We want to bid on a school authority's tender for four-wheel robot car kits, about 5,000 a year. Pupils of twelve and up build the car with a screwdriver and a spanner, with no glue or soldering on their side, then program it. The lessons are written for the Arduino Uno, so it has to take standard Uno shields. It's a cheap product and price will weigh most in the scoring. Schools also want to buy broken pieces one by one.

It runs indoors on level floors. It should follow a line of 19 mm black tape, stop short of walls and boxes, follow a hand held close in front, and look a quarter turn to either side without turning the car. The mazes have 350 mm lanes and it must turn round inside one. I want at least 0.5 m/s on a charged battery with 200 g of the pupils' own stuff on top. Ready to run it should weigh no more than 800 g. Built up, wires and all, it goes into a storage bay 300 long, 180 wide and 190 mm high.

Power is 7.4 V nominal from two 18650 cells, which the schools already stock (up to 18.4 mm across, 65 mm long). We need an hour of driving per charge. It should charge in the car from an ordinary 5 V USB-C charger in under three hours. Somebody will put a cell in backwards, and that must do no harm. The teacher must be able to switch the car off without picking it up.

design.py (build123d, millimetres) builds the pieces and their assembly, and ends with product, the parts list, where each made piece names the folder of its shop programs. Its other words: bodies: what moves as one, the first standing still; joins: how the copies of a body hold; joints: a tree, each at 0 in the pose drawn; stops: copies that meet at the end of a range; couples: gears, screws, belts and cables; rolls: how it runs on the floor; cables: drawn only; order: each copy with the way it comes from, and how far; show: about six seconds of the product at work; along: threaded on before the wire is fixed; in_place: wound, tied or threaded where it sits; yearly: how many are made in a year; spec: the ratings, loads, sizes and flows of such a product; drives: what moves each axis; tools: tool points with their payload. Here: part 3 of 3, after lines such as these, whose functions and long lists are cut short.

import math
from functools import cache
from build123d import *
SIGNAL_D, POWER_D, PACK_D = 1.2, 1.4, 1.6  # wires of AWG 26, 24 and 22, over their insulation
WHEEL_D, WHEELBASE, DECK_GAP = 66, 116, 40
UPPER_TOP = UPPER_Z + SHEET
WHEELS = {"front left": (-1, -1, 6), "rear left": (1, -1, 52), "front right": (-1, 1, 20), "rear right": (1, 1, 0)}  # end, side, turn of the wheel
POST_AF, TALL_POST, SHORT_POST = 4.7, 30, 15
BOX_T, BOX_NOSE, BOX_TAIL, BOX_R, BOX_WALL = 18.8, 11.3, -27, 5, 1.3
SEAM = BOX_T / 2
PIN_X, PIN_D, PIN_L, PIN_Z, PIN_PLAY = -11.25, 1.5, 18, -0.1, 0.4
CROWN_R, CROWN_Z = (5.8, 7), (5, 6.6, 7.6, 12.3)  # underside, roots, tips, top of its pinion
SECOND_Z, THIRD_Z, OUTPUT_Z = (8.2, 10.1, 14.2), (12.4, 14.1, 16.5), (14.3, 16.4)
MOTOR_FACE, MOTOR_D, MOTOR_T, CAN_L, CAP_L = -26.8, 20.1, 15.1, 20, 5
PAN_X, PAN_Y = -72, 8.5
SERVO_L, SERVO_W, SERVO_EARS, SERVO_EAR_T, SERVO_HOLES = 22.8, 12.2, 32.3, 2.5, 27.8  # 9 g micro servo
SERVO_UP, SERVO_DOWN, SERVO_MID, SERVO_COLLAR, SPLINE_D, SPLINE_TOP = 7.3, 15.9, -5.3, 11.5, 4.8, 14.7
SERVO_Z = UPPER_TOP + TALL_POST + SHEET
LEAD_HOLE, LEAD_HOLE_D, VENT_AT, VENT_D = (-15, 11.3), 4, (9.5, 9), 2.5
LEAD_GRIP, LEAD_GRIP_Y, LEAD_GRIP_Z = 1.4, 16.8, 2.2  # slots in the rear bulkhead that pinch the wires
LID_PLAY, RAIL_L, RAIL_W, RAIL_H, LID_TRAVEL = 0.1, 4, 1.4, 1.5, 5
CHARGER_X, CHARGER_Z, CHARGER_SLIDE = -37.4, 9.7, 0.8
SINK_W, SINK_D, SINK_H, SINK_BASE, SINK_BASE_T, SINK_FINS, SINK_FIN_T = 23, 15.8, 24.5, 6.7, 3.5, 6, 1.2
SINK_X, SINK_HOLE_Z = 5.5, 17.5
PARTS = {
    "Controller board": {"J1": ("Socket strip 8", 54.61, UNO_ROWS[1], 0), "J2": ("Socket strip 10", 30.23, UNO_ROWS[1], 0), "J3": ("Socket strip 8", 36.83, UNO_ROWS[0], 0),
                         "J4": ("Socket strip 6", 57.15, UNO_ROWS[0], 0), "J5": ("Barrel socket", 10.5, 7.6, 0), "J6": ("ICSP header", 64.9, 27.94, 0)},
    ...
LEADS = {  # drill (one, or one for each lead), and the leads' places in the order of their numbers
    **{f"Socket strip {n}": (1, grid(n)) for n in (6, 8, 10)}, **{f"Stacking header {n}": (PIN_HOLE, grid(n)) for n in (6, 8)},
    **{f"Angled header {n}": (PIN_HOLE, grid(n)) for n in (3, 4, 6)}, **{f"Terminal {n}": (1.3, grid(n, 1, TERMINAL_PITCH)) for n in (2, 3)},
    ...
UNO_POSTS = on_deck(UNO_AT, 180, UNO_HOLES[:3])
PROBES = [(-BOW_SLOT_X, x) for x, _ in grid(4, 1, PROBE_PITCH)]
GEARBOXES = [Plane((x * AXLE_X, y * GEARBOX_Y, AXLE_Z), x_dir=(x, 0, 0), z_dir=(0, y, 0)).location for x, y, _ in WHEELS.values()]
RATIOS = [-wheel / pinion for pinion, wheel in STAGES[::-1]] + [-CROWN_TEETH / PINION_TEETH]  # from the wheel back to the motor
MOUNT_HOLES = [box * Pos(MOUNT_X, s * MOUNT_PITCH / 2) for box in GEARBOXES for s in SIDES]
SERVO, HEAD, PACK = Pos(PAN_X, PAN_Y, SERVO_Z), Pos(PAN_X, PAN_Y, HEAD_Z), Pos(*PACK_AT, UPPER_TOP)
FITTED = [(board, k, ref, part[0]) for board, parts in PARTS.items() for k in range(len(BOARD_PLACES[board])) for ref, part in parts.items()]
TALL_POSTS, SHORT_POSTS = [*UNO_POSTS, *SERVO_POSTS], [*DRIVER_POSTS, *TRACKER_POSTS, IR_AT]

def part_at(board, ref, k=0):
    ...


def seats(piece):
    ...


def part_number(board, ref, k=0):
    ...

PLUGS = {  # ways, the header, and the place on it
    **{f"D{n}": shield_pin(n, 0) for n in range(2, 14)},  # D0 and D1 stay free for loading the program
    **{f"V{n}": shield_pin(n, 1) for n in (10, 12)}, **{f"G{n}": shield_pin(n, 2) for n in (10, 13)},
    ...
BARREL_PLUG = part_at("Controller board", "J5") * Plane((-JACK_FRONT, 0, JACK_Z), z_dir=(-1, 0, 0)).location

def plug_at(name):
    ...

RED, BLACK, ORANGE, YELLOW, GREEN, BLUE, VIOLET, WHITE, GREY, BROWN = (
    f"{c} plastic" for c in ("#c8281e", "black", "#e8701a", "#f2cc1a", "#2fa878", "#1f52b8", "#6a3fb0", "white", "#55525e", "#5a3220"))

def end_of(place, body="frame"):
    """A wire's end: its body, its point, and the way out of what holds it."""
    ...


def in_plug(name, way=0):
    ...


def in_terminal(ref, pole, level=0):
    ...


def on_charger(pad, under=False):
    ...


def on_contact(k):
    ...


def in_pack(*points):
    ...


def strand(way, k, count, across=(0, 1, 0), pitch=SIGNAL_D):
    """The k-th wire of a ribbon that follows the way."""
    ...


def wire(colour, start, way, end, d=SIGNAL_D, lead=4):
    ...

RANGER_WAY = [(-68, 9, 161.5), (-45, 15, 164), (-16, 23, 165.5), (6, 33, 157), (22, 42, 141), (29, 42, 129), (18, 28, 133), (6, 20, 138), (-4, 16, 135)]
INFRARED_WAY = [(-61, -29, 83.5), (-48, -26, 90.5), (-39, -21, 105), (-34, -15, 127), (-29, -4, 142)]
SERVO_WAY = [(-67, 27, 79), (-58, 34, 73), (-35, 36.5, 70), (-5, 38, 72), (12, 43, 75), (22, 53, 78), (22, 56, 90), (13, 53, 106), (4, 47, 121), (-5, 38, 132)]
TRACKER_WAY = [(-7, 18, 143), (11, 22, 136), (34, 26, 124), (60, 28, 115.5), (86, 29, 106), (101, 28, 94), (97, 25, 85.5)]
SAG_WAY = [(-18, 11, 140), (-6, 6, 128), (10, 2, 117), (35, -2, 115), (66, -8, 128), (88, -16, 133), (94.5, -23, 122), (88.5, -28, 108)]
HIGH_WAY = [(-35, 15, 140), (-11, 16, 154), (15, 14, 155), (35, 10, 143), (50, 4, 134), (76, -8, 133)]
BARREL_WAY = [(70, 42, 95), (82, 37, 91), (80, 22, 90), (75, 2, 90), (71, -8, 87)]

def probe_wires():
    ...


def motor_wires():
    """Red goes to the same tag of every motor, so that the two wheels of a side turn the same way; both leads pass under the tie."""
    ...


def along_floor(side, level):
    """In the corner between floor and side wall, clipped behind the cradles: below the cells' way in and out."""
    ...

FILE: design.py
def supply_wires():
    for k, (colour, pad) in enumerate(((RED, "OUT+"), (BLACK, "OUT-"))):
        y = LEAD_HOLE[0] + (0.5 - k) * PACK_D
        rise = [(42.5, y - PACK_D / 2, 4.6 + 1.4 * k), (42.4, y, LEAD_HOLE[1] - 1.4), (43.5, y, LEAD_HOLE[1]), (46, y, LEAD_HOLE[1])]
        inside = in_pack((-34.6 + 2.8 * k, -18.8, 4.2 + 1.4 * k), *along_floor(-1, k), *rise)
        outside = strand([(52, -40.5, 72), (59, -39, 73.5), (67, -32, 82), (72, -21, 86)], k, 2, (0.7, -0.7, 0), 1.8)
        end = in_terminal("J1", k, -1)
        yield wire(colour, on_charger(pad, True), [*inside, *outside, end[1] + end[2] * 6], end, PACK_D, 0)
        start = end_of(BARREL_PLUG * Pos(0.75 - 1.5 * k, 0, 18))
        yield wire(colour, in_terminal("J1", k, 1), strand(BARREL_WAY[::-1], k, 2, (1, 0, 1), 1.6), start, POWER_D, 5)
    yield wire(BLACK, on_contact(0), in_pack((-33, -7.6, 14.8)), on_charger("B-"), PACK_D, 0)
    yield wire(RED, on_contact(1), in_pack((-33, 8.2, 14.8)), on_charger("B+"), PACK_D, 0)
    link = lambda k, way: ("frame", on_contact(k)[1] + Vector(PACK_D / 2, 0, 0), Vector(0, way, 0))
    yield wire(GREY, link(2, 1), [], link(3, -1), PACK_D, 0)
    tap = [(42.8, 14.6, 12.6), (42.6, LEAD_GRIP_Y, 5), *along_floor(1, 0)[::-1], (-31.8, 18.8, 4.2)]
    yield wire(WHITE, link(3, 1), in_pack(*tap), on_charger("BM", True), PACK_D, 0)


def signal_wires():
    for k, (colour, pin) in enumerate(((GREEN, "V12"), (BLUE, "D13"), (VIOLET, "D12"), (GREY, "G13"))):
        yield wire(colour, in_plug("ranger", k), strand(RANGER_WAY, k, 4, (0.3, 1, 0.15)), in_plug(pin), lead=3)
    for k, colour in enumerate((VIOLET, GREY, BLACK)):
        over = [(-22, 12, 148), (-17, 24, 143)] if k == 0 else strand([(-27, 16, 151), (-22, 26, 158), (-19, 31, 146)], k - 1, 2, (1, 0, 0))
        yield wire(colour, in_plug("infrared", k), strand(INFRARED_WAY, k, 3, (-0.5, 0.75, -0.4)) + over, in_plug("A3", k))
    for k, colour in enumerate((ORANGE, RED, BROWN)):
        start = ("frame", (SERVO * Pos((1 - k) * 1.1, SERVO_MID + SERVO_L / 2 - 1, 4 - SERVO_DOWN)).position, Vector(0, 1, 0))
        yield wire(colour, start, strand(SERVO_WAY, k, 3, (-0.4, 0.4, 0.8), 1.1), in_plug("A0", k), 1.1)
    for k, (colour, pin) in enumerate(((YELLOW, "D10"), (ORANGE, "D9"), (RED, "V10"), (BROWN, "G10"), (GREY, "D4"))):
        yield wire(colour, in_plug(pin), strand(TRACKER_WAY, k, 5, (0.1, 1, 0.25)), in_plug("tracker", 5 - k))
    yield wire(BLUE, in_plug("D2"), [*strand(HIGH_WAY[:3], 1, 2), (33, 22, 130), (58, 32, 109), (82, 36, 99), (93, 33, 89)], in_plug("tracker", 0))
    yield wire(BLACK, in_plug("D3"), [(-32, 14, 138), (-20, 15, 143), (0, 15, 141.5), (26, 14, 133.5), (59, 6, 131), (86, -10, 129.5), (93, -27, 118), (88, -34, 107)], in_plug("driver", 0))
    yield wire(VIOLET, in_plug("D5"), [(-26, 14, 141), *strand(HIGH_WAY[1:], 0, 2), (91, -22, 126.5), (89.5, -32, 112)], in_plug("driver", 1))
    for k, (colour, pin) in enumerate(((BLUE, "D7"), (WHITE, "D8"))):
        yield wire(colour, in_plug(pin), strand(SAG_WAY, k, 2, (0, 0.3, -1), 1.7), in_plug("driver", 2 + k))
    yield wire(WHITE, in_plug("D11"), [(-10, 14, 139), (0, 12, 132), (17, 8, 120), (47, 2, 122.5), (78, -6, 132.5), (94.5, -14, 128), (95, -20, 115), (88, -25, 106)], in_plug("driver", 4))
    yield wire(GREEN, in_plug("D6"), [(-23, 15, 146), (-5, 16, 159), (17, 15, 154), (39, 12, 139), (65, 2, 133), (89, -12, 128), (93, -21, 118)], in_plug("driver", 5))


# ---------------------------------------------------------------- the product

def names(piece, *numbers):
    return [f"{piece}-{n}" for n in numbers]


def every(piece, count):
    return names(piece, *range(1, count + 1))


def put(what, way=(0, 0, 1), travel=30, **more):
    return {"put": [what] if isinstance(what, str) else what, "from": list(way), "travel": travel, **more}


def made(folder, material, finish, **more):
    return {"folder": folder, "material": material, "finish": finish, **more}


def bought(name, material, finish, grams, **more):
    return {"bought": name, "material": material, "finish": finish, "grams": grams, **more}


def thread(d, pitch, z0, z1, male=False):
    return {"male": male, "d": d, "pitch": pitch, "from": [0, 0, z0], "to": [0, 0, z1]}


def post(length, grams):
    depth = min(8, length / 2)
    return bought(f"hexagon standoff M3 x {length}, female-female, {POST_AF} across flats, brass", "brass", "brass", grams, threads=[thread(3, 0.5, 0, depth), thread(3, 0.5, length, length - depth)])


BELOW, FORWARD, REARWARD = (0, 0, -1), (-1, 0, 0), (1, 0, 0)
MOTOR = "DC motor size 130, 3-6 V, 9600 rpm, 1 A stalled, knurled shaft"
SERVO_UNIT = "micro servo 9 g, 270 degrees over 500 to 2500 us, 4.8 to 6 V, 0.12 N m, 21 splines, with its two-armed horn"
SWITCH_UNIT = "slide switch SK12D07, side lever 5 long, 2 mm travel, 0.5 A"  # it carries only the gate of the output transistor
HEADERS = {"Stacking header 6": "1x6, straight", "Stacking header 8": "1x8, straight", "Digital pin block": "3x4, straight", "Analogue pin block": "3x6, straight", "ICSP header": "2x3, straight",
           "Header 2": "1x2, straight", "Header 6": "1x6, straight", "Probe header": "1x15 with 12 pins, angled", "Angled header 3": "1x3, angled", "Angled header 4": "1x4, angled", "Angled header 6": "1x6, angled"}
SECOND_PIECE = {**{name: f"{name} pins" for name in HEADERS}, "Terminal 2": "Terminal 2 clamps", "Terminal 3": "Terminal 3 clamps", "Bridge chip": "Bridge chip metal",
                "Round trimmer": "Round trimmer rotor", "Square trimmer": "Square trimmer rotor", "Transducer": "Transducer mesh", "Power switch": "Power switch lever"}


def unit(board, ref, k=0):
    """The copies of a board's part; the one that is soldered comes first."""
    piece, n = PARTS[board][ref][0], part_number(board, ref, k)
    pieces = [piece, SECOND_PIECE[piece]] if piece in SECOND_PIECE else [piece]
    return [f"{p}-{n}" for p in (pieces[::-1] if pieces[-1].endswith(("pins", "clamps", "metal")) else pieces)]


def plug_copy(name):
    ways = PLUGS[name][0]
    return f"Plug {ways}-{[n for n, p in PLUGS.items() if p[0] == ways].index(name) + 1}"


def plug_step(name):
    return put(plug_copy(name), [round(v, 4) for v in Plane(plug_at(name)).z_dir], 8)


def board_group(board, k=0):
    """A board with its parts soldered in, built aside."""
    steps = [{"put": [f"{board}-{k + 1}"]}]
    for ref, (piece, *_) in PARTS[board].items():
        way = [round(v, 4) for v in Plane(part_at(board, ref, k)).z_dir]
        if piece == "Bridge chip":
            steps += [{"group": "bridge", "steps": [{"put": ["Heat sink-1"]}, put(unit(board, ref), FORWARD, 15), put("Sink screw-1", FORWARD, 10)]}, put("@bridge", way)]
        else:
            steps.append(put(unit(board, ref, k), way, 15))
    return {"group": f"{board} {k + 1}", "steps": steps}


def gearmotor_steps(n, x, y):
    out, back = (0, y, 0), (-x, 0, 0)
    motor = {"group": f"motor {n}", "steps": [{"put": [f"Motor {p}-{n}" for p in ("can", "cap", "tags", "rotor")]}, put(f"Motor pinion-{n}", (x, 0, 0), 10)]}
    gearbox = [{"put": [f"Inner shell-{n}"]}, put(f"Gear pin-{n}", out), put(f"Crown gear-{n}", out), motor, put(f"@motor {n}", out), put(f"Second gear-{n}", out),
               put(f"Third gear-{n}", out), put(f"Output gear-{n}", out, 40), put(f"Outer shell-{n}", out), put(names("Shell screw", 2 * n - 1, 2 * n), (0, -y, 0), 20),
               put(f"Motor strap-{n}", back), {"put": [f"Cable tie-{n}"], "in_place": "tied"}, put(f"Speed disc-{n}", (0, -y, 0), 12)]
    lower_first = sorted((2 * n - 1, 2 * n), key=lambda k: MOUNT_HOLES[k - 1].position.Z)  # a spanner reaches the lower nut from above
    screws = [step for k in lower_first for step in (put(f"Motor screw-{k}", out, 35), put(f"Motor nut-{k}", (0, -y, 0), 8))]
    return [{"group": f"gearmotor {n}", "steps": gearbox}, put(f"@gearmotor {n}"), put(names("Motor plate", 2 * n - 1, 2 * n), BELOW, 35), *screws]


def probe_steps(k):
    return [put(f"Probe spacer-{k + 1}", BELOW, 15), board_group("Probe board", k), put(f"@Probe board {k + 1}", BELOW, 15),
            put(f"Probe screw-{k + 1}", BELOW, 15), put(f"Probe nut-{k + 1}", travel=10), plug_step(f"probe {k}")]


def wheel_steps(n, y):
    return [{"group": f"wheel {n}", "steps": [{"put": [f"Rim-{n}"]}, put(f"Tyre-{n}", (0, y, 0))]}, put(f"@wheel {n}", (0, y, 0))]


def wheel_drive(n, name, x, y):
    """Bodies, joints and couples of one gearmotor."""
    members = {name: names("Output gear", n) + names("Rim", n) + names("Tyre", n) + names("Speed disc", n), f"{name} third": names("Third gear", n), f"{name} second": names("Second gear", n),
               f"{name} crown": names("Crown gear", n), f"{name} rotor": names("Motor pinion", n) + names("Motor rotor", n)}
    pivots = [(0, 0, BOX_T), (PIN_X, 0, THIRD_Z[1]), (0, 0, SECOND_Z[1]), (PIN_X, 0, CROWN_Z[2]), (MOTOR_FACE, 0, SEAM)]
    joints = [{"name": body, "type": "hinge", "on": "frame", "moves": body, "at": list((GEARBOXES[n - 1] * Pos(*at)).position), "axis": [x * y, 0, 0] if "rotor" in body else [0, 1, 0]}
              for body, at in zip(members, pivots)]
    chain = list(members)
    couples = [{"follows": b, "drive": a, "ratio": ratio, "between": [members[b][0], members[a][0]]} for a, b, ratio in zip(chain, chain[1:], RATIOS)]
    return members, joints, couples


CORNERS = [(n + 1, name, x, y) for n, (name, (x, y, _)) in enumerate(WHEELS.items())]
DRIVES = [wheel_drive(*corner) for corner in CORNERS]
PROBE_COUNT, POST_COUNT = len(PROBES), len(TALL_POSTS + SHORT_POSTS)
HEAD_PARTS = [copy for ref in PARTS["Ranger board"] for copy in unit("Ranger board", ref)]

product = {
    "name": "Four-wheel Arduino robot car",
    "yearly": 5000,
    "pieces": {
        "Deck": made("deck", "acrylic", "black plastic"),
        "Motor plate": made("motor_plate", "acrylic", "#b8945a plastic"),  # its protective paper stays on
        "Servo plate": made("servo_plate", "acrylic", "#b8945a plastic"),
        "Head bracket": made("head_bracket", "acrylic", "black plastic"),
        "Inner shell": made("inner_shell", "ABS", "#f0cc10 plastic"),
        "Outer shell": made("outer_shell", "ABS", "#f0cc10 plastic"),
        "Motor pinion": made("motor_pinion", "PA6", "white plastic"),
        "Crown gear": made("crown_gear", "acetal (POM)", "white plastic"),
        "Second gear": made("second_gear", "PA6", "white plastic"),
        "Third gear": made("third_gear", "acetal (POM)", "white plastic"),
        "Output gear": made("output_gear", "acetal (POM)", "white plastic"),
        "Motor strap": made("motor_strap", "PP", "#e6e8ea plastic", flexible=True),
        "Speed disc": made("speed_disc", "ABS", "black plastic"),
        "Rim": made("rim", "ABS", "#f7dc14 plastic"),
        "Tyre": made("tyre", "rubber NR", "black rubber"),
        "Battery tray": made("battery_tray", "ABS", "#26272a plastic"),
        "Battery lid": made("battery_lid", "ABS", "#26272a plastic"),
        "Cell contact": made("cell_contact", "spring steel", "nickel", flexible=True),
        "Heat sink": made("heat_sink", "aluminium 6063-T6", "black anodised", threads=[{"male": False, "d": 3, "pitch": 0.5, "from": [SINK_BASE, 0, SINK_HOLE_Z], "to": [SINK_BASE + SINK_BASE_T, 0, SINK_HOLE_Z]}]),
        **{board: made(board.lower().replace(" ", "_"), "FR4", colour) for board, colour in (
            ("Controller board", "black plastic"), ("Shield board", "#17406e plastic"), ("Driver board", "#b8261c plastic"), ("Tracking board", "#96161e plastic"),
            ("Infrared board", "#1c4a94 plastic"), ("Ranger board", "#17406e plastic"), ("Probe board", "#96161e plastic"), ("Charger board", "#1d6b3a plastic"))},
        "Deck post": post(DECK_GAP, 5.4), "Tall post": post(TALL_POST, 3.9), "Short post": post(SHORT_POST, 1.7),
        **{name: {"bought": size} for name, size in (
            ("Deck screw", "ISO7045 M3x8"), ("Post screw", "ISO7045 M3x8"), ("Board screw", "ISO7045 M3x8"), ("Sink screw", "ISO7045 M3x5"),
            ("Motor screw", "ISO7045 M3x30"), ("Probe screw", "ISO7045 M3x12"), ("Servo screw", "ISO7045 M2x8"), ("Foot screw", "ISO7045 M2x6"), ("Ranger screw", "ISO7045 M1.6x6"),
            ("Motor nut", "ISO10511 M3"), ("Tray nut", "ISO10511 M3"), ("Probe nut", "ISO10511 M3"), ("Servo nut", "ISO4032 M2"), ("Foot nut", "ISO4032 M2"), ("Ranger nut", "ISO4032 M1.6"),
            ("Shell screw", "TAPPING 2x14"), ("Horn screw", "TAPPING 2x6"), ("Charger screw", "TAPPING 2x6"), ("Gear pin", "ISO2338 1.5x18"))},
        **{name: bought("small-head pan screw M3 x 8, head 4.4", "steel", "zinc steel", 0.6, threads=[thread(3, 0.5, 0, -8, True)]) for name in ("Controller screw", "Tray screw")},
        "Probe spacer": bought("round spacer M3 x 2.5, bore 3.2, outside 6, nylon", "nylon", "white plastic", 0.06),
        "Cable tie": bought("cable tie 2.5 x 100, nylon, 80 N", "nylon", "white plastic", 0.25, flexible=True),
        "Load strap": bought("hook-and-loop strap 10 x 250, double-sided, nylon", "nylon", "black plastic", 1, flexible=True),
        "Motor can": bought(MOTOR, "steel", "zinc steel", 13), "Motor cap": bought(MOTOR, "nylon", "black plastic", 1.2),
        "Motor tags": bought(MOTOR, "brass", "brass", 0.05), "Motor rotor": bought(MOTOR, "steel", "steel", 0.9),
        "Servo case": bought(SERVO_UNIT, "pc", "#2140c0 plastic", 8.3), "Servo output": bought(SERVO_UNIT, "pom", "white plastic", 0.3),
        "Servo horn": bought(SERVO_UNIT, "nylon", "white plastic", 0.4),
        "Cell": bought("lithium-ion cell 18650, 3.7 V 1200 mAh, 5 A", "steel", "#2f6fd0 plastic", 34),
        **{name: bought(f"pin header {kind}, 2.54 mm pitch", "pbt", "#e8c818 plastic" if name == "Probe header" else "black plastic", 0.02 * len(LEADS[name][1])) for name, kind in HEADERS.items()},
        **{f"{name} pins": bought(f"pin header {kind}, 2.54 mm pitch", "brass", "tin", 0.04 * len(LEADS[name][1])) for name, kind in HEADERS.items()},
        **{f"Socket strip {n}": bought(f"socket strip for Arduino shields, {n} ways, 2.54 mm pitch", "brass contacts in pbt", "black plastic", 0.08 * n) for n in (6, 8, 10)},
        **{f"Plug {n}": bought(f"jumper wire socket housing 1x{n}, 2.54 mm pitch", "brass contacts in nylon", "black plastic", 0.12 * n) for n in (1, 3, 4, 6)},
        **{f"Terminal {n}{part}": bought(f"terminal block, {n} poles, pcb 5.00 mm, 300 V, 10 A", material, finish, grams * n)
           for n in (2, 3) for part, material, finish, grams in (("", "pa66", "#1f6fd0 plastic", 0.25), (" clamps", "brass", "nickel", 0.55))},
        "Bridge chip": bought("dual H-bridge L298N, Multiwatt 15, 2 A a channel", "epoxy", "black plastic", 1.5),
        "Bridge chip metal": bought("dual H-bridge L298N, Multiwatt 15, 2 A a channel", "copper", "tin", 4),
        "Capacitor": bought("electrolytic capacitor 220 uF 35 V, 8 x 10.5", "aluminium, tinned leads", "aluminium", 0.8),
        "Round trimmer": bought("trimmer 10 k, round, 7.8 mm", "tinned brass in nylon", "#1f6fd0 plastic", 0.3), "Round trimmer rotor": bought("trimmer 10 k, round, 7.8 mm", "nylon", "white plastic", 0.05),
        "Square trimmer": bought("trimmer 10 k, 3362P", "tinned brass in nylon", "#1878d8 plastic", 0.4), "Square trimmer rotor": bought("trimmer 10 k, 3362P", "nylon", "white plastic", 0.02),
        "Infrared emitter": bought("infrared LED 5 mm, 940 nm, 100 mA", "epoxy, tinned copper leads", "clear", 0.3),
        "Infrared receiver": bought("infrared phototransistor PT334-6B, 5 mm, 940 nm", "epoxy, tinned copper leads", "black plastic", 0.3),
        "Transducer": bought("ultrasonic transducer 16 mm, 40 kHz", "aluminium, tinned leads", "aluminium", 1.8), "Transducer mesh": bought("ultrasonic transducer 16 mm, 40 kHz", "nylon", "black plastic", 0.05),
        "Reflex sensor": bought("reflective optical sensor TCRT5000", "tinned copper in pc", "black plastic", 0.3),
        "Thermistor": bought("NTC thermistor MF52, 10 k, B 3435, bead on insulated leads", "epoxy, tinned copper leads", "black plastic", 0.05),
        "Barrel socket": bought("power jack DC-005, 5.5 x 2.1, 2.5 A", "brass contacts in pbt", "black plastic", 1.3),
        "Jumper": bought("shorting jumper cap, 2.54 mm pitch", "brass contacts in pbt", "#1d9a6a plastic", 0.1),
        "Barrel plug": bought("DC barrel plug 5.5 x 2.1, moulded", "brass in pvc", "black plastic", 2),
        "Power switch": bought(SWITCH_UNIT, "tinned steel", "nickel", 0.4),
        "Power switch lever": bought(SWITCH_UNIT, "pom", "black plastic", 0.03),
    },
    "bodies": {
        "frame": ["Deck-1"],
        **{body: members for drive in DRIVES for body, members in drive[0].items()},
        "head": ["Servo output-1", "Servo horn-1", "Horn screw-1", *every("Foot screw", 2), *every("Foot nut", 2), "Head bracket-1",
                 "Ranger board-1", *every("Ranger screw", 2), *every("Ranger nut", 2), *HEAD_PARTS, plug_copy("ranger")],
        "switch": ["Power switch lever-1"],
    },
    # A tyre is sprung over the rim's flanges and driven by its keys
    # Plugs, jumper and shield are held by their sockets' springs and pull off by hand
    "joins": [
        *[[f"{a}-{n}", f"{b}-{n}", how] for n, *_ in CORNERS for a, b, how in (
            ("Rim", "Output gear", "press"), ("Speed disc", "Output gear", "press"), ("Tyre", "Rim", "press"), ("Motor pinion", "Motor rotor", "press"),
            ("Motor strap", "Inner shell", "snap"), ("Motor strap", "Outer shell", "snap"), ("Cable tie", "Motor can", "tie"))],
        *[[unit(board, ref, k)[0], f"{board}-{k + 1}", "solder"] for board, k, ref, _ in FITTED],
        *[[unit("Shield board", ref)[0], unit("Controller board", ref)[0], "press"] for ref in ("J1", "J2", "J3", "J4")],
        *[[plug_copy(name), unit(header[0], header[1], header[2])[0], "press"] for name, (_, header, _) in PLUGS.items()],
        ["Jumper-1", "Header 2 pins-1", "press"], ["Barrel plug-1", "Barrel socket-1", "press"], ["Battery lid-1", "Battery tray-1", "snap"], ["Load strap-1", "Battery lid-1", "tie"],
        *[[contact, "Battery tray-1", "clamp"] for contact in every("Cell contact", 4)],
    ],

    "joints": [
        *[joint for drive in DRIVES for joint in drive[1]],
        {"name": "pan", "type": "hinge", "on": "frame", "moves": "head", "at": [PAN_X, PAN_Y, SERVO_Z + SERVO_COLLAR], "axis": [0, 0, 1], "range": [-90, 90]},
        {"name": "power", "type": "slide", "on": "frame", "moves": "switch", "at": list((seats("Power switch")[0] * Pos(-1, 1.25, 2.2)).position), "axis": [0, 1, 0], "range": [0, 2]},
    ],
    "stops": [{"joint": "power", "at": at, "between": ["Power switch lever-1", "Power switch-1"]} for at in (0, 2)],
    "couples": [couple for drive in DRIVES for couple in drive[2]],
    "drives": [
        *[{"joint": name, "by": [f"Motor can-{n}", f"Motor rotor-{n}"], "rated": 0.02, "peak": 0.08, "speed": 1200, "brake": False} for n, name, *_ in CORNERS],
        {"joint": "pan", "by": ["Servo case-1", "Servo output-1"], "rated": 0.04, "peak": 0.12, "speed": 600, "brake": False},
    ],
    "rolls": {"along": list(FORWARD), "wheels": [[name, f"Tyre-{n}"] for n, name, *_ in CORNERS]},
    "tools": [{"on": "Deck-2", "at": [0, 0, UPPER_TOP], "payload_kg": 0.2}],
    # Rails
    #   7.4 V, laid out for 4.8 A (4 A of motors at their rated stall, 0.8 A for the 5 V rail; the bridge's drop leaves 2.9 A, or 3.8 A from full cells): two 18650 cells,
    #     through the charger board's 5 A fuse, its protection and its 20 A output transistor, by AWG 22 to driver J1; from there by the barrel plug to the controller.
    #   5 V, 1 A: the controller's 2 A step-down converter, through the shield, to servo, ranger, infrared module and tracking board. The driver makes its own 5 V for its logic.
    #   5 V, 1.1 A from USB-C: charges and balances the cells at 0.65 A, in two hours; the thermistor between them stops it when they are hot or cold.
    # Loads and inputs
    #   Right motors, 2 A stalled: bridge A, driver J3; enable D3, direction D5 and D7. Left motors, 2 A stalled: bridge B, driver J2; enable D6, direction D8 and D11.
    #   Pan servo, 0.7 A: its own three-wire lead to A0. Ranger: four wires, trigger D13, echo D12 (the bootloader drives D13). Infrared module: three wires to A3.
    #   Line probes: three wires each to the tracking board, whose outputs reach D2, D4, D9 and D10. The speed discs have no reader, and there are no brakes.
    #   Stop: the slide switch in the battery box's front end parts the cells from every load.
    "cables": [*supply_wires(), *motor_wires(), *probe_wires(), *signal_wires()],
    "order": [
        {"put": ["Deck-1"]},
        *[step for n, _, x, y in CORNERS for step in gearmotor_steps(n, x, y)],
        *[step for k in range(PROBE_COUNT) for step in probe_steps(k)],
        put(every("Deck post", 6)), put(every("Deck screw", 6), BELOW, 15),
        {"group": "upper deck", "steps": [
            {"put": ["Deck-2"]}, put("Battery tray-1"), put(every("Tray screw", 2)), put(every("Tray nut", 2), BELOW, 10),
            board_group("Charger board"), {"put": ["@Charger board 1"], "path": [[CHARGER_SLIDE, 0, 0], [0, 0, 25]]}, put("Charger screw-1", travel=20), put(every("Cell contact", 4), travel=15),
            put(every("Tall post", len(TALL_POSTS)) + every("Short post", len(SHORT_POSTS))), put(every("Post screw", POST_COUNT), BELOW, 15)]},
        put("@upper deck"), put(names("Deck screw", *range(7, 13)), travel=15),
        board_group("Driver board"), put("@Driver board 1"), board_group("Tracking board"), put("@Tracking board 1"), board_group("Infrared board"), put("@Infrared board 1"),
        put(every("Board screw", len(SHORT_POSTS)), travel=15), *[plug_step(f"channel {k}") for k in range(PROBE_COUNT)],
        board_group("Controller board"), put("@Controller board 1"), put(every("Controller screw", len(UNO_POSTS)), travel=15), board_group("Shield board"), put("@Shield board 1"), put("Jumper-1", travel=8),
        {"group": "pan drive", "steps": [{"put": ["Servo plate-1"]}, put(["Servo case-1", "Servo output-1", "Servo horn-1"]), put(every("Servo screw", 2), travel=9), put(every("Servo nut", 2), BELOW, 6)]},
        put("@pan drive"), put(names("Post screw", POST_COUNT + 1, POST_COUNT + 2), travel=15), put("Horn screw-1", travel=10),
        put("Head bracket-1"), put(every("Foot screw", 2), travel=10), put(every("Foot nut", 2), BELOW, 3),
        board_group("Ranger board"), put("@Ranger board 1", REARWARD, 14), put(every("Ranger screw", 2), FORWARD, 10), put(every("Ranger nut", 2), REARWARD, 6),
        *[plug_step(name) for name in PLUGS if not name.startswith(("probe", "channel"))], put("Barrel plug-1", REARWARD, 12),
        *[step for n, _, _, y in CORNERS for step in wheel_steps(n, y)],
        put("Cell-1", travel=25), put("Cell-2", travel=25), {"put": ["Battery lid-1"], "path": [[-LID_TRAVEL, 0, 0], [0, 0, 25]]},
        {"put": ["Load strap-1"], "in_place": "tied"},  # threaded through the upper deck before that goes on
    ],
    "show": [
        {"move": {"roll": 220}, "seconds": 1.8}, {"move": {"pan": 80}, "seconds": 0.8}, {"move": {"pan": -80}, "seconds": 1.2},
        {"move": {"pan": 0}, "seconds": 0.6}, {"move": {"roll": 0}, "seconds": 1.8},
    ],
    "spec": {"size": [255, 150, 150], "grams": 618, "volts": 7.4, "run_hours": 1},
}
